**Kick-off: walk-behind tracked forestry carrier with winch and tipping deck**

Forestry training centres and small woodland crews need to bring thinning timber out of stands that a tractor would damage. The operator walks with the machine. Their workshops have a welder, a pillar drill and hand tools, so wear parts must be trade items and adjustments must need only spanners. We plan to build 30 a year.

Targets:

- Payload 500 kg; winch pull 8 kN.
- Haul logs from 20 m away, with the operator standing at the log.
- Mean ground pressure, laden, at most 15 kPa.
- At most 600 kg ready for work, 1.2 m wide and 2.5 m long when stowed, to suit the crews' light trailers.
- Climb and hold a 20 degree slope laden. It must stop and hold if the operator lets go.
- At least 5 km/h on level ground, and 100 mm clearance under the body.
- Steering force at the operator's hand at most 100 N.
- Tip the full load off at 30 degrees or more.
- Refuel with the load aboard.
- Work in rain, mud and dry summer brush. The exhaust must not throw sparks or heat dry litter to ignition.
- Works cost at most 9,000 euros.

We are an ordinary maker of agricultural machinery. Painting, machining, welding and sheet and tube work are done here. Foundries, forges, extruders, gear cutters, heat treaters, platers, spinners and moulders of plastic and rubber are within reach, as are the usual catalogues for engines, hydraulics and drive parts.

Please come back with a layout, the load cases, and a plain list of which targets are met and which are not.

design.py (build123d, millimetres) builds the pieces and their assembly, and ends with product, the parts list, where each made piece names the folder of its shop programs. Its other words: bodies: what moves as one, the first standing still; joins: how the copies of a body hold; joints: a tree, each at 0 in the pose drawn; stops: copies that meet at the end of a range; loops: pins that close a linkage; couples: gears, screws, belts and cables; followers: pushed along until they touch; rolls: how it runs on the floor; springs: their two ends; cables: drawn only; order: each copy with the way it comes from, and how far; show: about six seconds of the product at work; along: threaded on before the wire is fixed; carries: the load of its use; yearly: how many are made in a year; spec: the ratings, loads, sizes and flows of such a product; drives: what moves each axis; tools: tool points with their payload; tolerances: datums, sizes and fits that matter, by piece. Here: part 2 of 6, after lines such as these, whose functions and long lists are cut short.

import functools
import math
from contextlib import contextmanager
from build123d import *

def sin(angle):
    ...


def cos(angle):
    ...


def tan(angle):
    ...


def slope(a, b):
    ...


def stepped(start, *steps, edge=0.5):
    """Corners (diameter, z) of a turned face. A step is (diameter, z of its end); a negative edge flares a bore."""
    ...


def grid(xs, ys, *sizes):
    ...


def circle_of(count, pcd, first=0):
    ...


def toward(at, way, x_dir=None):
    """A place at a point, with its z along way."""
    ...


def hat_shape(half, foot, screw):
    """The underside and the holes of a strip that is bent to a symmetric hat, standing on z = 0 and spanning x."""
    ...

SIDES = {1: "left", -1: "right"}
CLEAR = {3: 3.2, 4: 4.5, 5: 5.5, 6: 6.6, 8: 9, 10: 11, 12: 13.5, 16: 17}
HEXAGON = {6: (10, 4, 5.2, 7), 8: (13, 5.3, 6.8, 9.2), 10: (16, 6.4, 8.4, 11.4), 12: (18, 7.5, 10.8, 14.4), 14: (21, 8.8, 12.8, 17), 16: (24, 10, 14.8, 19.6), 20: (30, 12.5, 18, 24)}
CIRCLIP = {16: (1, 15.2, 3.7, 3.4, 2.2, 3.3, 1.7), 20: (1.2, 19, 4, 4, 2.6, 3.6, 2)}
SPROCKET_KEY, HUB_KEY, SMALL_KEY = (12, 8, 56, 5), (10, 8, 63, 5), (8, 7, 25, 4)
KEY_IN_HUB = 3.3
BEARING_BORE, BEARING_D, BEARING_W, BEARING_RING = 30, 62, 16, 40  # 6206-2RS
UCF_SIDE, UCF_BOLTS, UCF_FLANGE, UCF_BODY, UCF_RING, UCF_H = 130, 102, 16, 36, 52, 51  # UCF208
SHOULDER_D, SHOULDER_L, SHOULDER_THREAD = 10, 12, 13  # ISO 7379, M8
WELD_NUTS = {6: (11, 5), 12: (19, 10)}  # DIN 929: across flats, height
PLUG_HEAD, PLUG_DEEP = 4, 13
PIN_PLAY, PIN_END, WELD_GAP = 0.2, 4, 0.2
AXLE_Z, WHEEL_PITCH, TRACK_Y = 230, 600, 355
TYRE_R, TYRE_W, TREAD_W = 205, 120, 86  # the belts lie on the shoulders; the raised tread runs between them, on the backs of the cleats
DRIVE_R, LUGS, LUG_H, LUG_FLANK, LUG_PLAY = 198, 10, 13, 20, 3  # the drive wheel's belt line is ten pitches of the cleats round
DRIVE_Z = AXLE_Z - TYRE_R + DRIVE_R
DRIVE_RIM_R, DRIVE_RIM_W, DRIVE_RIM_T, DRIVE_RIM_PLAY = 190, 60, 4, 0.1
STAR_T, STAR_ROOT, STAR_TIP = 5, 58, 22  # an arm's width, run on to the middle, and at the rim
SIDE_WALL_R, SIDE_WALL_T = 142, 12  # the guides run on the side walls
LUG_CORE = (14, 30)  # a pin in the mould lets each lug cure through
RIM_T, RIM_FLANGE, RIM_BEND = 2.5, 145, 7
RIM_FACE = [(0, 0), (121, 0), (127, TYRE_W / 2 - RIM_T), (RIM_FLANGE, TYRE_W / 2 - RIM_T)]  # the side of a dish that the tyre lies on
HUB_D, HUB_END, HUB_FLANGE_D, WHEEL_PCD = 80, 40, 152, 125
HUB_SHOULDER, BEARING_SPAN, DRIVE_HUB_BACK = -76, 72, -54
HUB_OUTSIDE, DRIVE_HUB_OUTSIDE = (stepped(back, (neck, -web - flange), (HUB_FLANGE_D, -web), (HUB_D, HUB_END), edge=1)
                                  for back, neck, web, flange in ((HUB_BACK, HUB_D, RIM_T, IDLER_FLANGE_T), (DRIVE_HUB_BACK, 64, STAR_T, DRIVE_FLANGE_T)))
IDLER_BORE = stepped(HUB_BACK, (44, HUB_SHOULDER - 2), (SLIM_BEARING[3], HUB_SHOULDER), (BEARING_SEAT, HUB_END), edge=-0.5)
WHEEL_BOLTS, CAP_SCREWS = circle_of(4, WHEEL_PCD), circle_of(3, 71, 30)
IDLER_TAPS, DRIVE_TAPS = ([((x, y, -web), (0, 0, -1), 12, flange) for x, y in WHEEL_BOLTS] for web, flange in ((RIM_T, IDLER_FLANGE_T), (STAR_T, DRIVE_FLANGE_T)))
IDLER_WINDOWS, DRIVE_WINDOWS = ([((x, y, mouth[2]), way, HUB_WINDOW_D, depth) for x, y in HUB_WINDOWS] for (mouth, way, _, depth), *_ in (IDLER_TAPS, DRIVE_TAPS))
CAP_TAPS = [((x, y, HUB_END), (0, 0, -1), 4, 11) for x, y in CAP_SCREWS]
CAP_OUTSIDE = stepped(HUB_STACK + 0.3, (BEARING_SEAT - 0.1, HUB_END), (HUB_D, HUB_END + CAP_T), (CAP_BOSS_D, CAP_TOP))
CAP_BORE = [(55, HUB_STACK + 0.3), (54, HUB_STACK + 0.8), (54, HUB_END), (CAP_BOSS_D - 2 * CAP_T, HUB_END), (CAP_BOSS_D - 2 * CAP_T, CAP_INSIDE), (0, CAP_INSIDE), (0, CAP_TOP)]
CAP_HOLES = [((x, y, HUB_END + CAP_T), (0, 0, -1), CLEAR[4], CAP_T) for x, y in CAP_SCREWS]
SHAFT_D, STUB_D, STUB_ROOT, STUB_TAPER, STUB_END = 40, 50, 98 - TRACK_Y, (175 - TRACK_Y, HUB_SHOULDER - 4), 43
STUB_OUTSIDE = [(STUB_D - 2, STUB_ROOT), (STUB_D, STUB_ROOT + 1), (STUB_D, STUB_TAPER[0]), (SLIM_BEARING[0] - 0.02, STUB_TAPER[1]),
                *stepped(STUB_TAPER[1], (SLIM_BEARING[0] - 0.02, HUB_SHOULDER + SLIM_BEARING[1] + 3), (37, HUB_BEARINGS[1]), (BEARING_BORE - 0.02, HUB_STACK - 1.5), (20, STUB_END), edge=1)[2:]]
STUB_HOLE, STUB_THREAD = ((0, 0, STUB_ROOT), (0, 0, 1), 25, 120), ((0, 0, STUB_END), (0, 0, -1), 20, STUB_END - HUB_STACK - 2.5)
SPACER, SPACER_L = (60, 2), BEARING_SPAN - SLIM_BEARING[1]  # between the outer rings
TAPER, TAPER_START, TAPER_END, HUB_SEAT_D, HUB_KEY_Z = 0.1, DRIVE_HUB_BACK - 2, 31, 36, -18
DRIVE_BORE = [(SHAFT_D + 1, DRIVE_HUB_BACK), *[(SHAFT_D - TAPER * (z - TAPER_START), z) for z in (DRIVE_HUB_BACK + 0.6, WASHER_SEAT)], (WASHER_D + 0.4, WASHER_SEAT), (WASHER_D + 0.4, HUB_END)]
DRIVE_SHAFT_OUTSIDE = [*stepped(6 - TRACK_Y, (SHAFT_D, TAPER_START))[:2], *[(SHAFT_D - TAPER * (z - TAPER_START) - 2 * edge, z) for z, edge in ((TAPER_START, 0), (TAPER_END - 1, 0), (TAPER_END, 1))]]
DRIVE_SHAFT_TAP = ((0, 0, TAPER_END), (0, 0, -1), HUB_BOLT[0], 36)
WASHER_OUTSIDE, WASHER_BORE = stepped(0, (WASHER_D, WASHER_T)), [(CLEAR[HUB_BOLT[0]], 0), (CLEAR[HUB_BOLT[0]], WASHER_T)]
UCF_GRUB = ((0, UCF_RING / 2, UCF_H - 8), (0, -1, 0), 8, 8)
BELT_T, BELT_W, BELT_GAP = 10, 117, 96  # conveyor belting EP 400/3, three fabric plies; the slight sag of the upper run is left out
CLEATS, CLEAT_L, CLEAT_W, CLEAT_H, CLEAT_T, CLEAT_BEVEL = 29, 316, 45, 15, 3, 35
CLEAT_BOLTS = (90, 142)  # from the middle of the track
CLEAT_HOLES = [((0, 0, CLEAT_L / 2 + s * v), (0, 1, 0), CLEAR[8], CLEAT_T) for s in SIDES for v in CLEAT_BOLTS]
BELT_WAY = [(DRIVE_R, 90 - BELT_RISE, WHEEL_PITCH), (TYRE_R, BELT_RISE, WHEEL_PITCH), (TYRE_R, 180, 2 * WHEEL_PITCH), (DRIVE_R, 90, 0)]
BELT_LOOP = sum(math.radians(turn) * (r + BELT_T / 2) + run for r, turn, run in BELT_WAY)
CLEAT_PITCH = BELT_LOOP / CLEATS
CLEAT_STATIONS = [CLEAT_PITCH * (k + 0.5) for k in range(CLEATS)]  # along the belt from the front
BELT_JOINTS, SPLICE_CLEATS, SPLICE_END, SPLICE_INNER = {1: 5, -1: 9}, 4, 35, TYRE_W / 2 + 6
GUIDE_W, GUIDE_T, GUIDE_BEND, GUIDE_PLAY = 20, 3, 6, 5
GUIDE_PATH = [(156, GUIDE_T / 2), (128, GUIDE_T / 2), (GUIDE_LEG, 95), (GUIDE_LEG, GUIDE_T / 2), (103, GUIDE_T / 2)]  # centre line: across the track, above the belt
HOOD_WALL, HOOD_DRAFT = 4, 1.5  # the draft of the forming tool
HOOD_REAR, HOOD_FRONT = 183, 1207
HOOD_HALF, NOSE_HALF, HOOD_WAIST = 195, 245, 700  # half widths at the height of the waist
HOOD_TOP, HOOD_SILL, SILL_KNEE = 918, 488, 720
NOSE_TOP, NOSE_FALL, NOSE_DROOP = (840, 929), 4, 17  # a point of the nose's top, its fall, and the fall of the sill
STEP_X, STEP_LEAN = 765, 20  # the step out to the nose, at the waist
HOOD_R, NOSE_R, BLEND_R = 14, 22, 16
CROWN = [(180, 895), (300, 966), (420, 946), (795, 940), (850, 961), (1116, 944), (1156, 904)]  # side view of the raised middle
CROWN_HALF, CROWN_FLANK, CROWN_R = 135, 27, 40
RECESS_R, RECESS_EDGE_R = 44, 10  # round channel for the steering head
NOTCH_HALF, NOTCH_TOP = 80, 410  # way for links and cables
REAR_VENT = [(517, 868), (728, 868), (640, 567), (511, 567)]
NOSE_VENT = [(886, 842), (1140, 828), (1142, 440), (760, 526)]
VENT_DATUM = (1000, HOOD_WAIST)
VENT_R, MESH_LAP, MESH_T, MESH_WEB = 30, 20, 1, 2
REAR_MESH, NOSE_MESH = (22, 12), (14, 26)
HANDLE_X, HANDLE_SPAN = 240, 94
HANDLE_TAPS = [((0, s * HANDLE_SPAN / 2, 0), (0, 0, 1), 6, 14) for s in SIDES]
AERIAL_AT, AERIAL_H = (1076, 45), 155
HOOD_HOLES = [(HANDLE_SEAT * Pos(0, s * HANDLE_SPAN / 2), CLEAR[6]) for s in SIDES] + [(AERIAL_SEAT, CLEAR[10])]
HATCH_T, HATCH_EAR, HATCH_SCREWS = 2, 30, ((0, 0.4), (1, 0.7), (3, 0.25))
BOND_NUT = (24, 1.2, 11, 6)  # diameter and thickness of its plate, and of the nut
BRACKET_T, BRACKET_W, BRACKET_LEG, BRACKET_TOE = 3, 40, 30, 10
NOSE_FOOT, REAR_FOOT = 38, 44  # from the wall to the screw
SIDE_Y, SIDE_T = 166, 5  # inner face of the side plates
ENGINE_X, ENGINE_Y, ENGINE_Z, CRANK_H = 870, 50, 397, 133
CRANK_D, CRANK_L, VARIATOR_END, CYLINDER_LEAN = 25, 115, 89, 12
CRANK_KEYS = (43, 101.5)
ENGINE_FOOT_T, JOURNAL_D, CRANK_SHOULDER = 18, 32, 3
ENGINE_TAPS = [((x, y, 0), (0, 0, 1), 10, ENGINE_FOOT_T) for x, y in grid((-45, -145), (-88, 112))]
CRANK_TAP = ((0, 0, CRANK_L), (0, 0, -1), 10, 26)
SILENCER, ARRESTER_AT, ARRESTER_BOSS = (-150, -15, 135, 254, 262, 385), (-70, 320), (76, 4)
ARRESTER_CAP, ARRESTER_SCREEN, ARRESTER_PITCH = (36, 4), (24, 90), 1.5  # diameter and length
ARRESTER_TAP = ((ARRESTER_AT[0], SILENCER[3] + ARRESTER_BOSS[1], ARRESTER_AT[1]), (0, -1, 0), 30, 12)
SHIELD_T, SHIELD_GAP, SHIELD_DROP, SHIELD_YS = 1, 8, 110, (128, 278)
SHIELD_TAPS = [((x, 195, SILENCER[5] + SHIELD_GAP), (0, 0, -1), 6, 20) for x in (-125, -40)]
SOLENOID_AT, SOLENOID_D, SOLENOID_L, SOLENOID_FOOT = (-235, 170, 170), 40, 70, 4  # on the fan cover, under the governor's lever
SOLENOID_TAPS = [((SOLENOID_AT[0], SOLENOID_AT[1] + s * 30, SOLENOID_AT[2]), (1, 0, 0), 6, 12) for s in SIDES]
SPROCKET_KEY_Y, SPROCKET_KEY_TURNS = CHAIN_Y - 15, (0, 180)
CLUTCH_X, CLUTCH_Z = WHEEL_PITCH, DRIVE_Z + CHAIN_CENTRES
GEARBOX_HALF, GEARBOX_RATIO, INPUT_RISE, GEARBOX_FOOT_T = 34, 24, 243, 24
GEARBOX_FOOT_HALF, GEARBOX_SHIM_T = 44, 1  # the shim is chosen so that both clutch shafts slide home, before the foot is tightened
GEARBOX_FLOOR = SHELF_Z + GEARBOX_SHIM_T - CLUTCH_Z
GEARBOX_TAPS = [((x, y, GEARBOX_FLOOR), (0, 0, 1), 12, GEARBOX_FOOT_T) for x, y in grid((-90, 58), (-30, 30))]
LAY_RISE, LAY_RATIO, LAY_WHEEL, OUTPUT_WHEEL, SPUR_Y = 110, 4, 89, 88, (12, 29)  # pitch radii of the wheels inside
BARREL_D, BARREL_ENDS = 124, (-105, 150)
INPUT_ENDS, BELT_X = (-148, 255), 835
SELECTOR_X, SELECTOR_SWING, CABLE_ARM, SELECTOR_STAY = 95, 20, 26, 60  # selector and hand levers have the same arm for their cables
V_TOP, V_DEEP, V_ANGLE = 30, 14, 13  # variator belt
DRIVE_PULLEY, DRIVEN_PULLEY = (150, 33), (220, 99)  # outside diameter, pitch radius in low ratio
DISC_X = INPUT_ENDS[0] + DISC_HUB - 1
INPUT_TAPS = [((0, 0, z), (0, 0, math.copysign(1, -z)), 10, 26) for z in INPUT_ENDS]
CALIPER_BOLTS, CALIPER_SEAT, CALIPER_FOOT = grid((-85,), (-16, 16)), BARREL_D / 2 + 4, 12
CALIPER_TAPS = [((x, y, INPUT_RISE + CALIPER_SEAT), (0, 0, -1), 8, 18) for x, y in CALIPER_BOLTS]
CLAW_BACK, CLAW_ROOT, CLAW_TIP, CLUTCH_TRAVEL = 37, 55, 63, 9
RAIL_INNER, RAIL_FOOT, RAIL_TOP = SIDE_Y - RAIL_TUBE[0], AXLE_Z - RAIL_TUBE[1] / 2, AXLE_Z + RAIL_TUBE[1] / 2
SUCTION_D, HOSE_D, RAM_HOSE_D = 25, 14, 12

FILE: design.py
PUMP_AT, PUMP_L, PUMP_FLANGE_T, PUMP_BOLTS, PUMP_PORTS = (112, 713), 110, 14, 44, (-18, 18)
PUMP_PULLEYS, PULLEY_HUB_L, SPZ = (80, 95), CRANK_L + 1 - VARIATOR_END, (9.7, 8, 17)  # the belt's width, depth and half angle
PUMP_BELT_X, PUMP_SHOULDER, PUMP_PLATE_T, PUMP_SLOT = ENGINE_X - VARIATOR_END - PULLEY_HUB_L / 2, 12, 5, 14  # the slots tension the belt
PUMP_X = PUMP_BELT_X - PULLEY_HUB_L / 2 - PUMP_SHOULDER
PUMP_TAPS = [((s * PUMP_BOLTS, 0, 0), (0, 0, -1), 8, PUMP_FLANGE_T) for s in SIDES]
PUMP_SHAFT_TAP = ((0, 0, PUMP_SHOULDER + PULLEY_HUB_L - 1), (0, 0, -1), 10, 26)
HOSE_POST_X, HOSE_POST_W, HOSE_POST_Y = 505, 24, PUMP_AT[0] - (SUCTION_D + 4) / 2  # two clips on it hold the pump's hoses away from the brake
CABLE_WAY, GROMMET_D, RETURN_WAY, HOSE_BUSH_D, GROMMET_WALL = (385, 0), 76, (448, -140), 30, 6
BOX_AT, BOX_L, BOX_W, BOX_H, BOX_WALL, LID_H = (405, 122), 120, 120, 45, 3, 15
BOX_POSTS = grid((-52, 52), (-52, 52))
BOX_FEET = [((BOX_AT[0] + x, BOX_AT[1] + y, HOOD_SILL), (0, 0, 1), 4, 12) for x, y in grid((-52, 52), (-52, 28))]
BOARD_L, BOARD_W, BOARD_T, BOARD_Z, BOARD_HOLES = 86, 80, 1.6, 10, grid((-38, 38), (-35, 35))
BOX_TAPS = [((BOX_AT[0] + x, BOX_AT[1] + y, HOOD_SILL + z), (0, 0, -1), d, depth) for holes, z, d, depth in ((BOX_POSTS, BOX_H, 4, 12), (BOARD_HOLES, BOARD_Z, 3, 7)) for x, y in holes]
GLAND_XS, GLAND_Z, GLAND_THREAD = (-37.5, -12.5, 12.5, 37.5), 30, 8
GASKET_T, GASKET_FITTED = 2, 1.6
TERMINAL_PITCH, TERMINAL_FACE, TERMINAL_Z, CORE_D = 5.08, 4.6, 4, 1.8
TERMINALS = {"J1": (-29, -33, 2), "J4": (-16.5, -33, 2), "J2": (-2, -33, 3), "J3": (17, -33, 3), "J5": (22.5, 33, 6)}  # first pole, and number of poles
RECEIVER_AT = (282, -156)
RECEIVER_TAPS = [((RECEIVER_AT[0] + s * 30, RECEIVER_AT[1] + 4, HOOD_SILL), (0, 0, 1), 4, 12) for s in SIDES]
BATTERY, BATTERY_X = (181, 77, 167), -386  # it lies across the floor
BATTERY_STRAP_T, BATTERY_STRAP_W, STRAP_SCREW = 2, 50, BATTERY[1] / 2 + 19
BATTERY_PAD_T, BATTERY_PAD_SQUEEZE = 5, 1
BATTERY_STRAP = hat_shape([(BATTERY[1] / 2 + 0.5, z) for z in (0, BATTERY[2] + BATTERY_PAD_T - BATTERY_PAD_SQUEEZE)], 28, STRAP_SCREW)
BATTERY_POLES = [(BATTERY_X + 20, s * 72, RAIL_FOOT + BATTERY[2] + 14) for s in SIDES]  # minus and plus
CLIP_D, CLIP_T, CLIP_LEG = 20, 2, 12
FLOOR_CLIPS = {"Cable clip": (CLIP_D, (160, 23)), "Suction clip": (SUCTION_D, (165, -15)), "Hose clip": (HOSE_D, (190, -63))}
# on the hinge brace: so far up it, and so far to the left; the isolator's key faces the rear, between the tracks
ISOLATOR_AT, FUSE_AT, LEAD_FUSE_AT, EARTH_AT = (215, -48), (100, -48), (100, 10), (170, 52)
ISOLATOR_TAPS, FUSE_TAPS, LEAD_FUSE_TAPS = ([((s * half, 0, 0), (0, 0, -1), d, 16) for s in SIDES] for half, d in ((26, 6), (45, 6), (18, 4)))

# Exhaust: a wrapped stainless tailpipe leads the gas down through the tray, and aims it at the ground under the nose
TAILPIPE, TAILPIPE_LEGS, TAILPIPE_TURN, TAILPIPE_BEND = (28, 1.5), (145, 210), 40, 84
TAILPIPE_SLIT, SLITTING_SAW = (2, 18), 80  # width and depth of the two slits under the clamp
WRAP_D, WRAP_BARE = 36, (24, 24)  # the pipe is left bare so far from each end; the turns of the tape are drawn as one sleeve
OUTLET_COLLAR, OUTLET_L, OUTLET_D, OUTLET_BORE = (6, 18), 25, TAILPIPE[0] - 2 * TAILPIPE[1] - 0.2, 22  # the stub's collar reaches so far below and above the silencer's floor
OUTLET_AT = (-23, ENGINE_Y + SIDE_Y + SIDE_T + CLIP_T + WRAP_D / 2, SILENCER[4] - OUTLET_COLLAR[0])  # in the engine's own frame
TAILPIPE_SEAT = toward((ENGINE_X - OUTLET_AT[0], ENGINE_Y - OUTLET_AT[1], ENGINE_Z + OUTLET_AT[2]), (0, -1, 0), (0, 0, -1))  # x runs down the pipe
BAND_W, BAND_T, BAND_EDGE = 18, 0.8, 2
TAILPIPE_CLIP_AT, TAILPIPE_CLIP_LEG, TAILPIPE_CLIP_SLOT = 175, 17, 15  # so far past the bend; the slot follows the engine as it is lined up
TAILPIPE_LEG = TAILPIPE_SEAT * Pos(TAILPIPE_LEGS[0], 0) * Rot(0, 0, TAILPIPE_TURN)
TAILPIPE_CLIP = TAILPIPE_LEG * Pos(TAILPIPE_CLIP_AT, -WRAP_D / 2 - TAILPIPE_CLIP_LEG, -WRAP_D / 2 - CLIP_T)
# an open sleeve shields the mouth; air comes in through the gap behind it and mixes with the gas
EXHAUST_SLEEVE, EXHAUST_SLEEVE_AT = ((WRAP_D - 0.1, 1), 60), 190  # so far past the bend
EXHAUST_SLEEVE_CLIP = TAILPIPE_LEG * Pos(EXHAUST_SLEEVE_AT + 40, WRAP_D / 2 + TAILPIPE_CLIP_LEG, -WRAP_D / 2 - CLIP_T) * Rot(0, 0, 180)


# ---------------------------------------------------------------- Features that many pieces share
ON_BASE = (Align.CENTER, Align.CENTER, Align.MIN)
UNDER = (Align.CENTER, Align.CENTER, Align.MAX)


def block(x0, x1, y0, y1, z0, z1, radius=0, mode=Mode.ADD):
    with BuildPart(mode=Mode.PRIVATE) as body:
        with Locations(((x0 + x1) / 2, (y0 + y1) / 2, (z0 + z1) / 2)):
            Box(x1 - x0, y1 - y0, z1 - z0)
        if radius:
            fillet(body.edges(), radius)
    add(body.part, mode=mode)


def rod(at, way, d, length, mode=Mode.ADD):
    add(Solid.make_cylinder(d / 2, length, Plane(at, z_dir=way)), mode=mode)


def drill(holes):
    """Holes given as (mouth, way, diameter, depth)."""
    add([Solid.make_cylinder(d / 2, depth, Plane(at, z_dir=way)) for at, way, d, depth in holes], mode=Mode.SUBTRACT)


def outline(corners, radius=0):
    """A flat face inside straight sides."""
    turn = sum(a[0] * b[1] - a[1] * b[0] for a, b in zip(corners, [*corners[1:], corners[0]]))
    face = Face(Wire.make_polygon(corners if turn > 0 else corners[::-1]))
    return face.fillet_2d(radius, face.vertices()) if radius else face


def belted(*circles):
    """The face inside a band that runs anticlockwise round circles (x, y, radius); a radius of 0 is a corner."""
    runs = []
    for (x, y, r), (u, v, q) in zip(circles, circles[1:] + circles[:1]):
        out = slope((x, y), (u, v)) - math.degrees(math.acos((r - q) / math.dist((x, y), (u, v))))
        runs.append((Vector(x + r * cos(out), y + r * sin(out)), Vector(u + q * cos(out), v + q * sin(out))))
    edges = []
    for (a, b), (c, _) in zip(runs, runs[1:] + runs[:1]):
        edges.append(Edge.make_line(a, b))
        if (c - b).length > 1e-6:
            edges.append(Edge.make_tangent_arc(b, b - a, c))
    return Face(Wire(edges))


def plate(face, thickness, holes=(), windows=()):
    """A flat piece with round holes (x, y, diameter) and windows (x, y, length, width, corner radius)."""
    with BuildPart() as piece:
        with BuildSketch():
            add(face)
            for x, y, d in holes:
                with Locations((x, y)):
                    Circle(d / 2, mode=Mode.SUBTRACT)
            for x, y, length, width, radius in windows:
                with Locations((x, y)):
                    RectangleRounded(length, width, radius, mode=Mode.SUBTRACT)
        extrude(amount=thickness)
    return piece.part


def oblong(x0, x1, y0, y1, radius=0):
    return outline([(x0, y0), (x1, y0), (x1, y1), (x0, y1)], radius)


def tube(size, length, holes=(), start=(0, 0), end=(0, 0)):
    """A length of round tube (d, wall) or box section (w, h, wall) along z; its ends are cut at (mitre, bevel)."""
    with BuildPart() as piece:
        with BuildSketch(Plane.XY.offset(-size[0])):
            if len(size) == 2:
                Circle(size[0] / 2)
                Circle(size[0] / 2 - size[1], mode=Mode.SUBTRACT)
            else:
                w, h, wall = size
                RectangleRounded(w, h, 2 * wall)
                RectangleRounded(w - 2 * wall, h - 2 * wall, wall, mode=Mode.SUBTRACT)
        extrude(amount=length + 2 * size[0])
        for z, (mitre, bevel), keep in ((0, start, Keep.TOP), (length, end, Keep.BOTTOM)):
            split(bisect_by=Plane((0, 0, z), z_dir=(-tan(mitre), -tan(bevel), 1)), keep=keep)
        if holes:
            drill(holes)
    return piece.part


def turned(outer, bore=(), grooves=(), holes=()):
    """A piece turned about z, from the corners of its outside and its bore; a groove is (diameter, z, width)."""
    inner = list(bore) or [(0, outer[0][1]), (0, outer[-1][1])]
    with BuildPart() as piece:
        with BuildSketch(Plane.XZ):
            add(outline([(d / 2, z) for d, z in [*outer, *inner[::-1]]]))
            for d, z, width in grooves:
                add(oblong(d / 2, d, z, z + width), mode=Mode.SUBTRACT)
        revolve(axis=Axis.Z)
        if holes:
            drill(holes)
    return piece.part


def round_bar(d, length):
    return turned([(d, 0), (d, length)])


def ring(bore, outside, length):
    return turned([(outside, 0), (outside, length)], [(bore, 0), (bore, length)])


def beside(corners, distance):
    """The corners of a line that runs so far to the left of the given one."""
    points = [Vector(*corner) for corner in corners]
    lefts = [(b - a).normalized().rotate(Axis.Z, 90) for a, b in zip(points, points[1:])]
    return [p + (a + b) * (distance / (1 + a.dot(b))) for p, a, b in zip(points, lefts[:1] + lefts, lefts + lefts[-1:])]


def strip(corners, thickness, radius):
    """The section of a bent strip that lies to the left of the corners; radius is the inside one."""
    points, others = beside(corners, 0), beside(corners, thickness)
    face = outline([(p.X, p.Y) for p in points + others[::-1]])
    for before, p, after, q in zip(points, points[1:], points[2:], others[1:]):
        inside, outside = (q, p) if (p - before).cross(after - p).Z > 0 else (p, q)
        for corner, r in ((inside, radius), (outside, radius + thickness)):
            face = face.fillet_2d(r, [face.vertices().sort_by_distance(corner)[0]])
    return face


def fold(frame, a, b, angle, thickness, radius):
    """Adds a downward bend along the edge a to b of a sheet that lies left of it, top face on z = 0 of frame.

    Gives the frame of the next leaf: x along the bend from b, y away from it.
    """
    length = math.dist(a, b)
    edge = frame * Location((*b, 0), (0, 0, slope(b, a)))
    axis = Axis((0, 0, -radius - thickness), (-1, 0, 0))
    add(Solid.revolve(Plane.XZ * oblong(0, length, -thickness, 0), angle, axis).moved(edge))
    return edge * Pos(axis.position) * Rot(-angle, 0, 0) * Pos(-axis.position)


def leaf(frame, face, thickness):
    add(Solid.extrude(face, (0, 0, -thickness)).moved(frame))


def hexagon(flats, z0, z1):
    return Solid.extrude(outline(circle_of(6, flats / cos(30))).moved(Pos(0, 0, z0)), (0, 0, z1 - z0))


def shaft_keyway(key, d, z, turn=0):
    """Cuts a closed keyway so far round from the +x side, with its middle at z."""
    width, height, length, depth = key
    slot = belted((0, (width - length) / 2, width / 2), (0, (length - width) / 2, width / 2))
    add(Solid.extrude(Plane.YZ * slot, (height, 0, 0)).moved(Rot(0, 0, turn) * Pos(d / 2 - depth, 0, z)), mode=Mode.SUBTRACT)


def hub_keyway(key, d, z0, z1, turn=0):
    with Locations(Location((0, 0, z0), (0, 0, turn))):
        Box(d / 2 + KEY_IN_HUB, key[0], z1 - z0, align=(Align.MIN, Align.CENTER, Align.MIN), mode=Mode.SUBTRACT)


# ---------------------------------------------------------------- Standard parts
def hex_head(d, height):
    flats = HEXAGON[d][0]
    with BuildPart(mode=Mode.PRIVATE) as head:
        add(hexagon(flats, 0, height))
        add(turned([(1.2 * flats, 0), (1.2 * flats, height - 0.07 * flats), (0.96 * flats, height)]), mode=Mode.INTERSECT)
    return head.part


def make_bolt(d, length):
    with BuildPart() as bolt:
        add(hex_head(d, HEXAGON[d][1]))
        Cylinder(d / 2, length, align=UNDER)
    return bolt.part


def make_nut(d, height=None):
    with BuildPart() as nut:
        add(hex_head(d, height or HEXAGON[d][2]))
        Cylinder(d / 2, 4 * d, mode=Mode.SUBTRACT)
    return nut.part


def make_locknut(d):
    flats, _, height, overall = HEXAGON[d]
    with BuildPart() as nut:
        add(hexagon(flats, 0, height))
        Cylinder(0.45 * flats, overall, align=ON_BASE)
        Cylinder(d / 2, 4 * d, mode=Mode.SUBTRACT)
    return nut.part


def make_weld_nut(d):
    flats, height = WELD_NUTS[d]
    with BuildPart() as nut:
        add(hexagon(flats, 0, height))
        Cylinder(d / 2, 4 * height, mode=Mode.SUBTRACT)
    return nut.part


def socket_screw(profile, key):
    top = profile[-1][1]
    with BuildPart() as screw:
        add(turned(profile))
        add(hexagon(key, top - 0.7 * key, top), mode=Mode.SUBTRACT)
    return screw.part


def make_cap_screw(d, length):
    head = {3: 5.5, 4: 7, 5: 8.5, 6: 10, 8: 13}[d]
    return socket_screw([(d, -length), (d, 0), (head, 0), (head, 0.9 * d), (head - 0.2 * d, d)], 0.8 * d)


def make_button_screw():
    return socket_screw([(4, -10), (4, 0), (7.6, 0), (7.6, 0.35), (6.1, 1.45), (3.3, 2.2)], 2.5)


def make_set_screw(length):
    return socket_screw([(6.8, -length), (8, 0.6 - length), (8, 0)], 4)


def make_shoulder_screw():
    end = -SHOULDER_L - SHOULDER_THREAD
    return socket_screw([(8, end), (8, -SHOULDER_L), (SHOULDER_D, -SHOULDER_L), (SHOULDER_D, 0), (16, 0), (16, 7)], 5)


def make_circlip(size):
    thickness, groove, lug, wide, back, gap, hole = CIRCLIP[size]
    inner, eye = groove / 2, (gap + wide) / 2
    with BuildPart() as clip:
        with BuildSketch() as flat:
            with Locations((0, 0.2 * back)):
                Circle(inner + 0.8 * back)
            with Locations((-eye, -0.6 * inner), (eye, -0.6 * inner)):
                Rectangle(wide, inner + lug, align=(Align.CENTER, Align.MAX))
            Circle(inner + lug, mode=Mode.INTERSECT)
            Circle(inner, mode=Mode.SUBTRACT)
            Rectangle(gap, inner + 2 * lug, align=(Align.CENTER, Align.MAX), mode=Mode.SUBTRACT)
            fillet(flat.vertices(), 0.15 * back)
            with Locations(*[(s * eye, -math.sqrt((inner + lug - hole) ** 2 - eye**2)) for s in SIDES]):
                Circle(hole / 2, mode=Mode.SUBTRACT)
        extrude(amount=thickness)
    return clip.part


def make_washer(size):
    return ring(*size)


def make_thumb_screw():
    return turned([(6, -16), (6, 0), (12, 0), (12, 10), (24, 10), (24, 14.5), (23, 15)])


def make_key(key):
    width, height, length, _ = key
    with BuildPart() as piece:
        with BuildSketch():
            SlotOverall(length, width)
        extrude(amount=height)
        chamfer(piece.edges().filter_by(Axis.Z, reverse=True), 0.3 if width < 10 else 0.5)
    return piece.part


def make_tube_plug(size):
    w, h, wall = size
    with BuildPart() as plug:
        with BuildSketch():
            RectangleRounded(w, h, 2 * wall)
        extrude(amount=PLUG_HEAD)
        fillet(plug.faces().sort_by(Axis.Z)[-1].edges(), 1.5)
        with BuildSketch():
            RectangleRounded(w - 2 * wall, h - 2 * wall, wall)
            Rectangle(w - 4 * wall - 2, h - 4 * wall - 2, mode=Mode.SUBTRACT)
        extrude(amount=-PLUG_DEEP)
    return plug.part


def make_bearing_inner_ring(size):
    bore, width, shoulder, _ = size
    race = (shoulder - 3, width / 2 - 3.05, 6.1)
    return turned(stepped(0, (shoulder, width)), stepped(0, (bore, width), edge=-0.8), [race])


def make_bearing_outer_ring(size):
    """The outer ring with its seals and the row of balls."""
    _, width, inner, shoulder = size
    half = [(shoulder, 0), (shoulder, 0.6), (inner + 0.1, 0.6), (inner + 0.1, width / 2 - 3), (inner - 2.9, width / 2 - 3)]
    return turned(stepped(0, (BEARING_D, width), edge=0.8), half + [(d, width - z) for d, z in half[::-1]])


# ---------------------------------------------------------------- Wheels and tracks
def on_belt(station):
    """The place on the belt's inner face so far from the front: x along it, z outward."""
    def out(angle):
        return Vector(cos(angle), 0, sin(angle))

    point, angle, left = Vector(WHEEL_PITCH + DRIVE_R, 0, DRIVE_Z - AXLE_Z), 0, station % BELT_LOOP
    for r, turn, run in BELT_WAY:
        bend = min(math.degrees(left / (r + BELT_T / 2)), turn)
        straight = min(left - math.radians(bend) * (r + BELT_T / 2), run)
        point += (out(angle + bend) - out(angle)) * r + out(angle + bend + 90) * straight
        angle, left = angle + bend, left - math.radians(bend) * (r + BELT_T / 2) - straight
    return toward(point, out(angle), out(angle - 90))


def track_belt(way):
    """The belt to the left (1) or right (-1) of the track's middle."""
    def band(depth):
        return belted((WHEEL_PITCH, DRIVE_Z - AXLE_Z, DRIVE_R + depth), (0, 0, TYRE_R + depth), (-WHEEL_PITCH, 0, TYRE_R + depth))

    with BuildPart() as belt:
        with BuildSketch(Plane.XZ.offset(-way * BELT_GAP / 2)):
            add(band(BELT_T))
            add(band(0), mode=Mode.SUBTRACT)
        extrude(amount=BELT_W, dir=(0, way, 0))
        seats = [on_belt(station) * Pos(0, way * v, -1) for station in CLEAT_STATIONS for v in CLEAT_BOLTS]
        drill([(seat.position, seat.z_axis.direction, CLEAR[8], BELT_T + 2) for seat in seats])
    return belt.part


def make_belt():
    return track_belt(1)


def make_right_belt():
    return track_belt(-1)


def make_cleat():
    with BuildPart() as cleat:
        with BuildSketch():
            Rectangle(CLEAT_W, CLEAT_H, align=(Align.CENTER, Align.MIN))
            with Locations((0, CLEAT_T)):
                Rectangle(CLEAT_W - 2 * CLEAT_T, CLEAT_H, align=(Align.CENTER, Align.MIN), mode=Mode.SUBTRACT)
        extrude(amount=CLEAT_L)
        split(bisect_by=Plane((0, 0, 0), z_dir=(0, -tan(CLEAT_BEVEL), 1)), keep=Keep.TOP)
        split(bisect_by=Plane((0, 0, CLEAT_L), z_dir=(0, tan(CLEAT_BEVEL), 1)), keep=Keep.BOTTOM)
        drill(CLEAT_HOLES)
    return cleat.part


def make_guide():
    with BuildPart() as guide:
        with BuildLine() as path:
            FilletPolyline(*GUIDE_PATH, radius=GUIDE_BEND + GUIDE_T / 2)
        with BuildSketch(Plane.YZ.offset(GUIDE_PATH[0][0])):
            with Locations((GUIDE_T / 2, 0)):
                Rectangle(GUIDE_T, GUIDE_W)
        sweep(path=path.wire())
        drill([((v, 0, 0), (0, 1, 0), CLEAR[8], GUIDE_T) for v in CLEAT_BOLTS])
    return guide.part


def make_splice_strap():
    xs = [CLEAT_PITCH * (k - (SPLICE_CLEATS - 1) / 2) for k in range(SPLICE_CLEATS)]
    return plate(oblong(xs[0] - SPLICE_END, xs[-1] + SPLICE_END, SPLICE_INNER, BELT_GAP / 2 + BELT_W, 10), BELT_T, grid(xs, CLEAT_BOLTS, CLEAR[8]))


def make_rim_dish():
    with BuildPart() as dish:
        with BuildSketch(Plane.XZ):
            add(strip([(HUB_D / 2 + 0.25, 0), *RIM_FACE[1:]], RIM_T, RIM_BEND))
        revolve(axis=Axis.Z)
        drill([((x, y, 0), (0, 0, 1), CLEAR[12], RIM_T) for x, y in WHEEL_BOLTS])
    return dish.part


def tyre_half(radius):
    """Half of a tyre's section, from the rim round to the edge of the raised tread."""
    (foot, _), (seat, side), (lip, _) = RIM_FACE[1:]
    return [(foot + 0.6, 6), (seat - 1, side - 8), (seat + 6, side), (lip + 2, side), (lip + 10, TYRE_W / 2), (radius - 3, TYRE_W / 2), (radius, TYRE_W / 2 - 2), (radius, TREAD_W / 2)]


def make_tyre():
    half = [*tyre_half(TYRE_R), (TYRE_R + BELT_T - 3, TREAD_W / 2 - 1), (TYRE_R + BELT_T, TREAD_W / 2 - 5)]
    with BuildPart() as tyre:
        with BuildSketch(Plane.XZ):
            add(outline(half + [(r, -z) for r, z in half[::-1]]))
        revolve(axis=Axis.Z)
    return tyre.part


def make_drive_tyre():
    """One of its two halves, with a lug along x; the backs of the cleats lie in the flat pockets between the lugs, and the belts on the shoulders."""
    root, wide, flare = DRIVE_R + BELT_T, CLEAT_W / 2 + LUG_PLAY, LUG_H * tan(LUG_FLANK)
    seat, edge, side, shoulder = DRIVE_RIM_R + DRIVE_RIM_PLAY, DRIVE_RIM_W / 2, TYRE_W / 2, DRIVE_RIM_R - DRIVE_RIM_T
    with BuildPart() as tyre:
        with BuildSketch():
            Circle(root + LUG_H)
            Circle(seat, mode=Mode.SUBTRACT)
            with PolarLocations(0, LUGS, 180 / LUGS):
                add(outline([(root, -wide), (root + LUG_H, -wide - flare), (root + LUG_H, wide + flare), (root, wide)]), mode=Mode.SUBTRACT)
        extrude(amount=TREAD_W / 2)
        with BuildSketch(Plane.XZ):
            add(outline([(seat + 1, edge), (seat + 1, TREAD_W / 2), (DRIVE_R, TREAD_W / 2), (DRIVE_R - 0.3, side - 2), (DRIVE_R - 3, side), (RIM_FLANGE + 10, side),
                         (RIM_FLANGE + 2, side - RIM_T), (SIDE_WALL_R + 0.5, side - RIM_T), (SIDE_WALL_R, side - SIDE_WALL_T), (shoulder - 1, side - SIDE_WALL_T), (shoulder, edge)]))
        revolve(axis=Axis.Z)
        with BuildSketch():
            with PolarLocations((DRIVE_RIM_R + root + LUG_H) / 2, LUGS):
                Circle(LUG_CORE[0] / 2)
        extrude(amount=LUG_CORE[1], taper=1, mode=Mode.SUBTRACT)
    return tyre.part


def make_drive_rim():
    with BuildPart() as rim:
        Cylinder(DRIVE_RIM_R, DRIVE_RIM_W)
        Cylinder(DRIVE_RIM_R - DRIVE_RIM_T, DRIVE_RIM_W, mode=Mode.SUBTRACT)
    return rim.part


def make_wheel_star():
    tip = DRIVE_RIM_R - DRIVE_RIM_T - WELD_GAP / 2
    with BuildSketch() as side:
        with PolarLocations(0, LUGS, 180 / LUGS):
            add(outline([(0, -STAR_ROOT / 2), (tip, -STAR_TIP / 2), (tip + 1, 0), (tip, STAR_TIP / 2), (0, STAR_ROOT / 2)]))
        fillet([corner for corner in side.vertices() if HUB_D / 2 < Vector(corner).length < tip - STAR_TIP], 6)
        Circle(tip, mode=Mode.INTERSECT)
    bolts = [(x, y, CLEAR[12]) for x, y in circle_of(4, WHEEL_PCD, -AXLE_TURN)]
    return plate(side.face(), STAR_T, [(0, 0, HUB_D + 0.5), *bolts])


def make_idler_hub():
    return turned(HUB_OUTSIDE, IDLER_BORE, holes=IDLER_TAPS + IDLER_WINDOWS + CAP_TAPS)


def make_hub_cap():
    return turned(CAP_OUTSIDE, CAP_BORE, holes=CAP_HOLES)

def make_stub_axle():
    return turned(STUB_OUTSIDE, holes=[STUB_HOLE])


def make_bearing_spacer():
    return tube(SPACER, SPACER_L)


def make_drive_hub():
    with BuildPart() as hub:
        add(turned(DRIVE_HUB_OUTSIDE, DRIVE_BORE, holes=DRIVE_TAPS + DRIVE_WINDOWS))
        hub_keyway(HUB_KEY, HUB_SEAT_D, DRIVE_HUB_BACK, HUB_END)
    return hub.part


def make_drive_shaft():
    with BuildPart() as shaft:
        add(turned(DRIVE_SHAFT_OUTSIDE, holes=[DRIVE_SHAFT_TAP]))
        shaft_keyway(HUB_KEY, HUB_SEAT_D, HUB_KEY_Z)
        for turn in SPROCKET_KEY_TURNS:
            shaft_keyway(SPROCKET_KEY, SHAFT_D, SPROCKET_KEY_Y - TRACK_Y, turn)
    return shaft.part


def make_hub_washer():
    return turned(WASHER_OUTSIDE, WASHER_BORE)


def make_flange_bearing():
    with BuildPart() as housing:
        with BuildSketch():
            RectangleRounded(UCF_SIDE, UCF_SIDE, 14)
            with GridLocations(UCF_BOLTS, UCF_BOLTS, 2, 2):
                Circle(8, mode=Mode.SUBTRACT)
        extrude(amount=UCF_FLANGE)
        with Locations((0, 0, UCF_FLANGE)):
            Cone(50, 46, UCF_BODY - UCF_FLANGE, align=ON_BASE)
        rod((0, 0, 27), (1, 0, 0), 6, 58)  # grease nipple
        Cylinder(UCF_RING / 2 + 0.05, UCF_BODY, align=ON_BASE, mode=Mode.SUBTRACT)
        Cylinder(50, 8, align=ON_BASE, mode=Mode.SUBTRACT)
        rod((0, 0, UCF_BODY - 4), (0, 0, 1), 74, 4, Mode.SUBTRACT)
    return housing.part


def make_flange_bearing_ring():
    return turned(stepped(2, (UCF_RING, UCF_H)), stepped(2, (SHAFT_D + 0.02, UCF_H), edge=-0.6), holes=[UCF_GRUB])


# ---------------------------------------------------------------- Hood
def hood_side(side, nose):
    """The outer face of a side wall, with its normal outward."""
    lean = NOSE_DROOP if nose else 0
    normal = Vector(sin(HOOD_DRAFT) * sin(lean), side * cos(HOOD_DRAFT), sin(HOOD_DRAFT) * cos(lean))
    return Plane((VENT_DATUM[0], side * (NOSE_HALF if nose else HOOD_HALF), HOOD_WAIST), z_dir=normal)


def faceted(faces, inset):
    """The room behind all the given planes, each moved in by inset."""
    with BuildPart() as room:
        with Locations((700, 0, 700)):
            Box(1400, 800, 800)
        for face in faces:
            split(bisect_by=face.offset(-inset), keep=Keep.BOTTOM)
    return room.part


@functools.cache
def hood_form(inset):
    """The hood as a solid, closed at the rear and drawn on below the sill."""
    def off_floor(edges):
        return [e for e in edges if e.bounding_box().max.Z > 310]

    def creases(part):
        sides = {}
        for face in part.faces():
            for edge in off_floor(face.edges()):
                sides.setdefault(edge, []).append(face.normal_at(edge @ 0.5))
        return [edge for edge, normals in sides.items() if normals[0].get_angle(normals[-1]) > 2]

    rear = faceted([hood_side(1, False), hood_side(-1, False), Plane.XY.offset(HOOD_TOP), Plane.YZ.offset(950),
                    Plane((HOOD_REAR - 40, 0, HOOD_TOP), z_dir=(-cos(5), 0, sin(5)))], inset)
    steps = [Plane((STEP_X, s * NOSE_HALF, HOOD_WAIST), z_dir=(-1, s, tan(STEP_LEAN))) for s in (1, -1)]
    nose = faceted([hood_side(1, True), hood_side(-1, True), *steps,
                    Plane((NOSE_TOP[0], 0, NOSE_TOP[1]), z_dir=(sin(NOSE_FALL), 0, cos(NOSE_FALL))),
                    Plane((HOOD_FRONT, 0, HOOD_WAIST), z_dir=(cos(HOOD_DRAFT), 0, sin(HOOD_DRAFT))),
                    Plane((NOSE_TOP[0] - 20, 0, NOSE_TOP[1]), z_dir=(-sin(30), 0, cos(30)))], inset)
    with BuildPart() as crown:
        with BuildSketch(Plane.XZ) as profile:
            Polygon(*CROWN[::-1], (CROWN[0][0], 860), (CROWN[-1][0], 860), align=None)
            fillet(profile.vertices().filter_by(lambda v: v.Y > HOOD_TOP), 2 * CROWN_R)
            if inset:
                offset(amount=-inset, kind=Kind.INTERSECTION)
        extrude(amount=CROWN_HALF + 20, both=True)
        for s in (1, -1):
            split(bisect_by=Plane((0, s * CROWN_HALF, HOOD_TOP), z_dir=(0, s * sin(CROWN_FLANK), cos(CROWN_FLANK))).offset(-inset), keep=Keep.BOTTOM)
        fillet([e for e in crown.edges() if e.bounding_box().max.Z > HOOD_TOP and e.bounding_box().size.X > 1], CROWN_R - inset)
    with BuildPart() as form:
        add(nose)
        fillet(off_floor(form.edges()), NOSE_R - inset)
        with Locations((HOOD_FRONT + 5, 0, HOOD_WAIST)):
            Cone(RECESS_R + inset - 450 * tan(HOOD_DRAFT), RECESS_R + inset + 450 * tan(HOOD_DRAFT), 900, mode=Mode.SUBTRACT)
        fillet(creases(form.part), RECESS_EDGE_R - inset)
        add(rear.fillet(HOOD_R - inset, off_floor(rear.edges())))
        fillet(creases(form.part), BLEND_R + inset)
        add(crown.part)
    return form.part


def sill(x):
    """Height of the hood's lower edge, which is the top of the nose frame."""
    return HOOD_SILL - max(x - SILL_KNEE, 0) * tan(NOSE_DROOP)


def nose_wall(side, out):
    """A frame so far outside the nose's wall, in which the vent lies as in side view."""
    wall = hood_side(side, True).offset(out)
    return toward(wall.origin, wall.z_dir * -side, FORE - wall.z_dir * wall.z_dir.X)


def hatch_screws():
    corners = [Vector(x, z) - Vector(*VENT_DATUM) for x, z in NOSE_VENT]
    ways = [b - a for a, b in zip(corners, corners[1:] + corners[:1])]
    return [tuple(corners[k] + ways[k] * share + ways[k].normalized().rotate(Axis.Z, 90) * HATCH_EAR)[:2] for k, share in HATCH_SCREWS]


def hatch_holes():
    seats = [nose_wall(1, 1) * Pos(x, y) for x, y in hatch_screws()]
    return [(seat.position, seat.z_axis.direction, CLEAR[6], HOOD_WALL + 2) for seat in seats]


def make_hood():
    end = HOOD_FRONT + 20
    with BuildPart() as hood:
        add(hood_form(0))
        add(hood_form(HOOD_WALL), mode=Mode.SUBTRACT)
        with BuildSketch(Plane.XZ):
            Polygon((HOOD_REAR, HOOD_SILL), (SILL_KNEE, HOOD_SILL), (end, sill(end)), (end, 1000), (HOOD_REAR, 1000), align=None)
            add(outline(REAR_VENT, VENT_R), mode=Mode.SUBTRACT)
            add(outline(NOSE_VENT, VENT_R), mode=Mode.SUBTRACT)
        extrude(amount=NOSE_HALF + 30, both=True, mode=Mode.INTERSECT)
        with Locations((HOOD_FRONT, 0, NOTCH_TOP - 50)):
            Box(4 * RECESS_R, 2 * NOTCH_HALF, 100, mode=Mode.SUBTRACT)
        for seat, d in HOOD_HOLES:
            with Locations(seat):
                Cylinder(d / 2, 4 * HOOD_WALL, mode=Mode.SUBTRACT)
        drill(hatch_holes())
    return hood.part


def wall_seat(side, nose, at):
    """How far from the middle the inside of a side wall is, at a point of the sill."""
    wall = hood_side(side, nose).offset(-HOOD_WALL)
    return abs((wall.origin - Vector(at)).dot(wall.z_dir) / wall.z_dir.Y)


def vent_mesh(corners, diamond):
    x0, z0 = VENT_DATUM
    face = outline([(x - x0, z - z0) for x, z in corners])
    sides = [(edge @ 0.5, (edge % 0.5).rotate(Axis.Z, 90)) for edge in face.edges()]
    sides = [(at, way * math.copysign(1, way.dot(face.center() - at))) for at, way in sides]
    (w, h), box = diamond, face.bounding_box()
    shrink = 1 - MESH_WEB * math.hypot(w, h) / (w * h)
    tips = [Vector(u * w * shrink / 2, v * h * shrink / 2) for u, v in ((1, 0), (0, 1), (-1, 0), (0, -1))]
    middles = [box.min + Vector((i + j % 2 / 2) * w, j * h / 2) for j in range(-3, int(2 * box.size.Y / h) + 4) for i in range(-2, int(box.size.X / w) + 3)]
    kept = [m for m in middles if all((m + tip - at).dot(way) > 4 - MESH_LAP for tip in tips for at, way in sides)]
    border = Face(face.outer_wire().offset_2d(MESH_LAP, Kind.INTERSECTION))
    with BuildPart() as mesh:
        extrude(Face(border.fillet_2d(4, border.vertices()).outer_wire(), [Wire.make_polygon([m + tip for tip in tips]) for m in kept]), MESH_T, dir=(0, 0, 1), clean=False)
    return mesh.part


def make_rear_mesh():
    return vent_mesh(REAR_VENT, REAR_MESH)


def make_nose_mesh():
    return vent_mesh(NOSE_VENT, NOSE_MESH)


def make_hatch_frame():
    vent = [(x - VENT_DATUM[0], z - VENT_DATUM[1]) for x, z in NOSE_VENT]
    with BuildPart() as frame:
        with BuildSketch():
            add(outline(vent))
            offset(amount=MESH_LAP + 2, kind=Kind.INTERSECTION)
            fillet(vertices(), 6)
            with Locations(*hatch_screws()):
                Circle(12)
                Circle(CLEAR[6] / 2 + 0.5, mode=Mode.SUBTRACT)
            add(outline(vent, VENT_R), mode=Mode.SUBTRACT)
        extrude(amount=HATCH_T)
    return frame.part


def make_bond_nut():
    plate_d, plate_t, d, height = BOND_NUT
    return turned([(plate_d, 0), (plate_d, plate_t), (d, plate_t), (d, height)], [(6, 0), (6, height)])


def hood_bracket(foot):
    with BuildPart() as bracket:
        with BuildSketch(Plane.YZ):
            add(strip([(-foot - BRACKET_TOE, 0), (0, 0), (-BRACKET_LEG * tan(HOOD_DRAFT), BRACKET_LEG)], BRACKET_T, BRACKET_T))
        extrude(amount=BRACKET_W / 2, both=True)
        drill([((0, -foot, 0), (0, 0, 1), CLEAR[6], BRACKET_T)])
    return bracket.part


def make_nose_bracket():
    return hood_bracket(NOSE_FOOT)


def make_rear_bracket():
    return hood_bracket(REAR_FOOT)


def make_hood_handle():
    reach, high = HANDLE_SPAN / 2 + 11, 46
    with BuildPart() as handle:
        with BuildSketch(Plane.YZ) as side:
            add(outline([(-reach, 0), (reach, 0), (reach - 6, high), (6 - reach, high)]))
            fillet(side.vertices().group_by(Axis.Y)[-1], 18)
            with Locations((0, 5)):
                RectangleRounded(HANDLE_SPAN - 24, 52, 12, mode=Mode.SUBTRACT)
        extrude(amount=13, both=True)
        drill(HANDLE_TAPS)
    return handle.part


def make_aerial():
    return turned([(10, -18), (10, 0), (24, 0), (22, 5), (12, 9), (12, 22), (6, 26), (6, 36), (3, 38), (3, AERIAL_H)])


# ---------------------------------------------------------------- Engine, variator, gearbox and brake
def make_engine_block():
    barrel = Plane((-100, 0, CRANK_H), (1, 0, 0), (0, cos(CYLINDER_LEAN), sin(CYLINDER_LEAN)))
    with BuildPart() as engine:
        block(-165, -8, -70, 80, 8, 235, 20)  # crankcase
        add(plate(oblong(-165, -25, -105, 130, 8), ENGINE_FOOT_T))
        with Locations(barrel.location):
            Cylinder(48, 190, align=ON_BASE)
            with Locations(*[(0, 0, 100 + 10 * k) for k in range(9)]):
                Box(126, 120, 3)  # cooling fins
            with Locations((0, 0, 205)):
                Box(120, 104, 36)  # head
        with BuildSketch(barrel.offset(223)):
            RectangleRounded(108, 90, 16)
        extrude(amount=32, taper=16)  # valve cover
        for x in (-60, -140):
            rod((x, 185, 200), (0, 0, 1), 32, 70)  # exhaust and inlet pipes
        for x, y in grid((-45, -130), (-45, 50)):
            rod((x, y, 225), (0, 0, 1), 20, 50)  # tank brackets
        rod((-150, -88, 215), (1, 0, 0), 62, 120)  # starter motor
        rod((-12, 0, CRANK_H), (1, 0, 0), 130, 12)
        boss, inward, *_ = ARRESTER_TAP
        rod(boss, inward, ARRESTER_BOSS[0], 2 * ARRESTER_BOSS[1])
        block(*SILENCER, 14)
        rod(OUTLET_AT, (0, 0, 1), TAILPIPE[0], sum(OUTLET_COLLAR))  # outlet of the silencer
        add(turned([(OUTLET_D - 1.6, -OUTLET_L), (OUTLET_D, 2 - OUTLET_L), (OUTLET_D, 0)]).moved(Pos(OUTLET_AT)))
        for mouth, way, *_ in SHIELD_TAPS:
            rod(mouth, way, 14, SHIELD_GAP + 1)
        rod((-90, -60, 70), (0, -1, 1), 28, 62)  # oil filler
        elbow = Vector(OUTLET_AT) + Vector(0, 0, sum(OUTLET_COLLAR) / 2)
        duct = Vector(boss) + Vector(inward) * ARRESTER_SCREEN[1] / 2 - elbow
        drill([(elbow, (0, 0, -1), OUTLET_BORE, sum(OUTLET_COLLAR) + OUTLET_L), (elbow, duct, OUTLET_BORE - 2, duct.length), (boss, inward, ARRESTER_TAP[2], ARRESTER_SCREEN[1] + 5)])
        drill([((0, 0, CRANK_H), (-1, 0, 0), JOURNAL_D + 0.1, 60.2), *ENGINE_TAPS, *SHIELD_TAPS])
    return engine.part


def make_engine_covers():
    with BuildPart() as covers:
        with BuildSketch(Plane.YZ.offset(-165)):
            add(belted((0, CRANK_H, 118), (160, CRANK_H + 40, 60)))
        extrude(amount=-70)  # fan cover
        rod((-235, 0, CRANK_H), (-1, 0, 0), 170, 50)  # recoil starter
        with Locations(toward((-285, 0, CRANK_H), (1, 0, 0))):
            with PolarLocations(58, 12):
                Box(34, 9, 12, mode=Mode.SUBTRACT)
        rod((-255, -60, CRANK_H + 40), (0, -1, 0), 16, 60)
        block(-266, -244, -134, -114, CRANK_H - 5, CRANK_H + 85, 8)  # starter grip, toward the hatch
        block(-278, -185, 125, 240, 262, 400, 16)  # air cleaner
        rod((-210, 170, 220), (0, 0, 1), 44, 50)  # carburettor
        block(-225, -172, -135, -80, 150, 213, 4)  # switch box, with the terminals of ignition and stop button
        block(-230, -175, 130, 185, 85, 135, 4)  # keyed sockets of its harness
        drill(SOLENOID_TAPS)
    return covers.part


def make_speed_solenoid():
    """In the engine's own frame."""
    x, y, z = SOLENOID_AT
    with BuildPart() as solenoid:
        block(x - SOLENOID_FOOT, x, y - 38, y + 38, z - 14, z + 14)
        rod((x - SOLENOID_FOOT - SOLENOID_D / 2 + 1, y, z - SOLENOID_L / 2), (0, 0, 1), SOLENOID_D, SOLENOID_L)
        drill([(mouth, (-1, 0, 0), CLEAR[6], SOLENOID_FOOT) for mouth, *_ in SOLENOID_TAPS])
    return solenoid.part


def make_engine_tank():
    with BuildPart() as tank:
        block(-265, -20, -145, 115, 275, 405, 26)
        block(-263.5, -21.5, -143.5, 113.5, 276.5, 403.5, 24.5, Mode.SUBTRACT)
        rod((-140, -138, 395), (0, -sin(50), cos(50)), 56, 26)  # filler cap, toward the hatch
    return tank.part


def make_heat_shield():
    """In the engine's own frame."""
    rear, front, top = SILENCER[0] - SHIELD_GAP + 2, SILENCER[1] + SHIELD_GAP - 2, SILENCER[5] + SHIELD_GAP
    with BuildPart() as shield:
        with BuildSketch(Plane.XZ.offset(-SHIELD_YS[0])):
            add(strip([(rear, top - SHIELD_DROP), (rear, top), (front, top), (front, top - SHIELD_DROP)], SHIELD_T, SHIELD_T))
        extrude(amount=SHIELD_YS[1] - SHIELD_YS[0], dir=(0, 1, 0))
        drill([(mouth, (0, 0, 1), CLEAR[6], SHIELD_T) for mouth, *_ in SHIELD_TAPS])
    return shield.part


def make_spark_arrester():
    (cap, high), (screen, length), (_, _, thread, deep) = ARRESTER_CAP, ARRESTER_SCREEN, ARRESTER_TAP
    with BuildPart() as arrester:
        add(turned([(screen, -length), (screen, -deep), (thread - 2, -deep), (thread, 1 - deep), (thread, 0), (cap, 0), (cap, high)]))
        add(hexagon(17, high - 8, high), mode=Mode.SUBTRACT)
        rod((0, 0, -length), (0, 0, 1), screen - 2, length - deep, Mode.SUBTRACT)  # its wire screen is drawn as a plain tube
    return arrester.part


def tailpipe_path(bare=(0, 0)):
    """The corners of its centre line, less so much at each end."""
    upper, lower = TAILPIPE_LEGS[0], TAILPIPE_LEGS[1] - bare[1]
    return [(bare[0], 0), (upper, 0), (upper + lower * cos(TAILPIPE_TURN), lower * sin(TAILPIPE_TURN))]


def bent_tube(corners, d, bore):
    with BuildPart() as piece:
        with BuildLine() as path:
            FilletPolyline(*corners, radius=TAILPIPE_BEND)
        with BuildSketch(Plane.YZ.offset(corners[0][0])):
            Circle(d / 2)
            Circle(bore / 2, mode=Mode.SUBTRACT)
        sweep(path=path.wire())
    return piece.part


def make_tailpipe():
    (d, wall), (width, depth) = TAILPIPE, TAILPIPE_SLIT
    with BuildPart() as pipe:
        add(bent_tube(tailpipe_path(), d, d - 2 * wall))
        with Locations((depth - SLITTING_SAW / 2, 0)):
            Cylinder(SLITTING_SAW / 2, width, mode=Mode.SUBTRACT)
    return pipe.part


def make_exhaust_wrap():
    return bent_tube(tailpipe_path(WRAP_BARE), WRAP_D, TAILPIPE[0])


def make_exhaust_sleeve():
    return tube(*EXHAUST_SLEEVE)


def make_exhaust_clamp():
    """In the tailpipe's own frame; its bolt lies outboard of the pipe, with the head forward."""
    middle, out = BAND_EDGE + BAND_W / 2, TAILPIPE[0] / 2 + 4
    with BuildPart() as clamp:
        rod((BAND_EDGE, 0, 0), (1, 0, 0), TAILPIPE[0] + 2 * BAND_T, BAND_W)
        for s in SIDES:
            rod((BAND_EDGE, s * 7, out - 1), (1, 0, 0), 9, BAND_W)  # trunnions
        rod((middle, -13, out), (0, 1, 0), 5, 26)
        add(hexagon(8, 13, 17).moved(toward((middle, 0, out), (0, 1, 0), (1, 0, 0))))
        add(turned(stepped(BAND_EDGE, (TAILPIPE[0] - 0.05, BAND_EDGE + BAND_W), edge=-0.5)).moved(Rot(0, 90, 0)), mode=Mode.SUBTRACT)
    return clamp.part


def make_crankshaft():
    with BuildPart() as shaft:
        add(turned(stepped(-60, (JOURNAL_D, CRANK_SHOULDER), (CRANK_D, CRANK_L), edge=1), holes=[CRANK_TAP]))
        for z in CRANK_KEYS:
            shaft_keyway(SMALL_KEY, CRANK_D, z)
    return shaft.part


def pulley(size, back, front, body):
    """A pair of sheaves about z, with the belt's middle on z = 0, and the case of weights or spring toward front."""
    d, pitch = size
    root = pitch - V_DEEP / 2

    def gap(r):
        return V_TOP / 2 + (r - pitch - V_DEEP / 2) * tan(V_ANGLE)

    lip = gap(d / 2)
    outer = [(50, back), (50, -lip - 2), (d, -lip - 2), (d, -lip), (2 * root, -gap(root)), (2 * root, gap(root)), (d, lip), (d, lip + 3), (body, lip + 6), (body, front - 8), (body - 16, front)]
    with BuildPart() as sheaves:
        add(turned(outer, stepped(back, (CRANK_D + 0.04, front), edge=-0.5)))
        hub_keyway(SMALL_KEY, CRANK_D, back, front)
    return sheaves.part


def make_drive_pulley():
    return pulley(DRIVE_PULLEY, BELT_X - ENGINE_X + CRANK_SHOULDER, BELT_X - ENGINE_X + VARIATOR_END, 130)


def make_driven_pulley():
    return pulley(DRIVEN_PULLEY, BELT_X - CLUTCH_X - INPUT_ENDS[1] - 1, BELT_X - CLUTCH_X - BARREL_ENDS[1] - 1, 96)


def v_belt(radii, centres, top, deep, angle):
    """Round two pulleys, the first on the origin and the second along x."""
    path = belted((0, 0, radii[0]), (centres, 0, radii[1])).outer_wire()
    foot = top / 2 - deep * tan(angle)
    corners = [path @ 0 + Vector(0, 0, z) + (path % 0).rotate(Axis.Z, -90) * r for r, z in ((-deep / 2, -foot), (deep / 2, -top / 2), (deep / 2, top / 2), (-deep / 2, foot))]
    with BuildPart() as belt:
        sweep(Face(Wire.make_polygon(corners)), path)
    return belt.part


def make_variator_belt():
    return v_belt((DRIVE_PULLEY[1], DRIVEN_PULLEY[1]), math.hypot(ENGINE_Y, CLUTCH_Z + INPUT_RISE - ENGINE_Z - CRANK_H), V_TOP, V_DEEP, V_ANGLE)


def make_pump_belt():
    return v_belt([d / 2 for d in PUMP_PULLEYS], math.dist(PUMP_AT, (ENGINE_Y, ENGINE_Z + CRANK_H)), *SPZ)


def make_v_pulley(d):
    top, deep, angle = SPZ
    half = [(44, -PULLEY_HUB_L / 2), (44, -8), (d + deep, -8), (d + deep, -top / 2), (d - deep - 6, (deep + 3) * tan(angle) - top / 2)]
    with BuildPart() as wheel:
        add(turned(half + [(x, -z) for x, z in half[::-1]], stepped(-PULLEY_HUB_L / 2, (CRANK_D + 0.04, PULLEY_HUB_L / 2), edge=-0.5)))
        hub_keyway(SMALL_KEY, CRANK_D, -PULLEY_HUB_L / 2, PULLEY_HUB_L / 2)
    return wheel.part


def make_pump():
    """About z, from its flange; x points up."""
    with BuildPart() as pump:
        block(-36, 36, -30, 30, -PUMP_L, -PUMP_FLANGE_T, 5)
        add(plate(belted((-PUMP_BOLTS, 0, 10), (0, 0, 30), (PUMP_BOLTS, 0, 10), (0, 0, 30)), PUMP_FLANGE_T).moved(Pos(0, 0, -PUMP_FLANGE_T)))
        drill([((0, 0, 0), (0, 0, -1), 30.1, 50.2), *PUMP_TAPS, *[((x, 0, -PUMP_L), (0, 0, 1), 14, 12) for x in PUMP_PORTS]])
    return pump.part


def make_pump_shaft():
    with BuildPart() as shaft:
        add(turned(stepped(-50, (30, PUMP_SHOULDER), (CRANK_D, PUMP_SHAFT_TAP[0][2])), holes=[PUMP_SHAFT_TAP]))
        shaft_keyway(SMALL_KEY, CRANK_D, PUMP_SHOULDER + PULLEY_HUB_L / 2 - 0.5)
    return shaft.part


def gearbox_foot():
    return oblong(-110, 75, -GEARBOX_FOOT_HALF, GEARBOX_FOOT_HALF, 8)


def make_gearbox_shim():
    return plate(gearbox_foot(), GEARBOX_SHIM_T, [(x, y, CLEAR[12]) for (x, y, _), *_ in GEARBOX_TAPS])


def make_gearbox_case():
    top = GEARBOX_FLOOR + GEARBOX_FOOT_T
    side = belted((-92, top + 8, 8), (60, top + 8, 8), (0, 0, 96), (68, INPUT_RISE - 20, 30), (-68, INPUT_RISE - 20, 30))
    with BuildPart() as case:
        with BuildSketch(Plane.XZ):
            add(side)
        extrude(amount=GEARBOX_HALF, both=True)
        with BuildSketch(Plane.XZ):
            add(side)
            offset(amount=7)
        extrude(amount=6, both=True)  # flange of the two halves
        add(plate(gearbox_foot(), GEARBOX_FOOT_T).moved(Pos(0, 0, GEARBOX_FLOOR)))
        rod((0, 0.5 - CLAW_BACK, 0), (0, 1, 0), 70, 2 * CLAW_BACK - 1)
        rod((BARREL_ENDS[0], 0, INPUT_RISE), (1, 0, 0), BARREL_D, BARREL_ENDS[1] - BARREL_ENDS[0])  # reversing gears
        block(BARREL_ENDS[0], -70, -28, 28, INPUT_RISE, INPUT_RISE + CALIPER_SEAT)
        rod((SELECTOR_X, 0, INPUT_RISE), (0, -1, 0), 36, BARREL_D / 2 + 4)
        eye, stay = SELECTOR_X - CABLE_ARM, INPUT_RISE - SELECTOR_STAY
        block(eye - 9, eye + 9, -75, -20, stay - 8, stay)  # stay of the cable's sheath
        rod((eye, -BARREL_D / 2 - 7.3, stay), (0, 0, -1), 6, 8, Mode.SUBTRACT)
        rod((20, 0, INPUT_RISE), (0, 0, 1), 18, BARREL_D / 2 + 16)  # breather
        rod((SELECTOR_X, 0, INPUT_RISE), (0, 0, 1), 20, BARREL_D / 2 + 24)  # neutral switch
        add(hexagon(19, 0, 12).moved(toward((-100, 0, top + 22), (-1, 0, 0)) * Pos(0, 0, -1)))  # drain plug
        drill([((0, -CLAW_BACK, 0), (0, 1, 0), 38.1, 2 * CLAW_BACK), ((BARREL_ENDS[0], 0, INPUT_RISE), (1, 0, 0), JOURNAL_D + 0.1, BARREL_ENDS[1] - BARREL_ENDS[0]),
               ((SELECTOR_X, -BARREL_D / 2 - 4, INPUT_RISE), (0, 1, 0), 14.1, 40), *CALIPER_TAPS, *GEARBOX_TAPS])
        drill([((0, -11, LAY_RISE), (0, 1, 0), 2 * LAY_WHEEL + 2, 41), ((0, -31, LAY_RISE), (0, 1, 0), 25.1, 62), ((0, SPUR_Y[0] - 1, 0), (0, 1, 0), 2 * OUTPUT_WHEEL + 2, 19),
               ((-41, 0, INPUT_RISE), (1, 0, 0), 2 * (INPUT_RISE - LAY_RISE - LAY_WHEEL) + 2, 82)])
    return case.part


def make_gearbox_input():
    with BuildPart() as shaft:
        add(turned(stepped(INPUT_ENDS[0], (CRANK_D - 0.02, DISC_X), (JOURNAL_D, BARREL_ENDS[1] + 1), (CRANK_D - 0.02, INPUT_ENDS[1])), holes=INPUT_TAPS))
        Cylinder(INPUT_RISE - LAY_RISE - LAY_WHEEL - 0.5, 80)
        for z in (INPUT_ENDS[0] + 16, INPUT_ENDS[1] - 30):
            shaft_keyway(SMALL_KEY, CRANK_D, z)
    return shaft.part
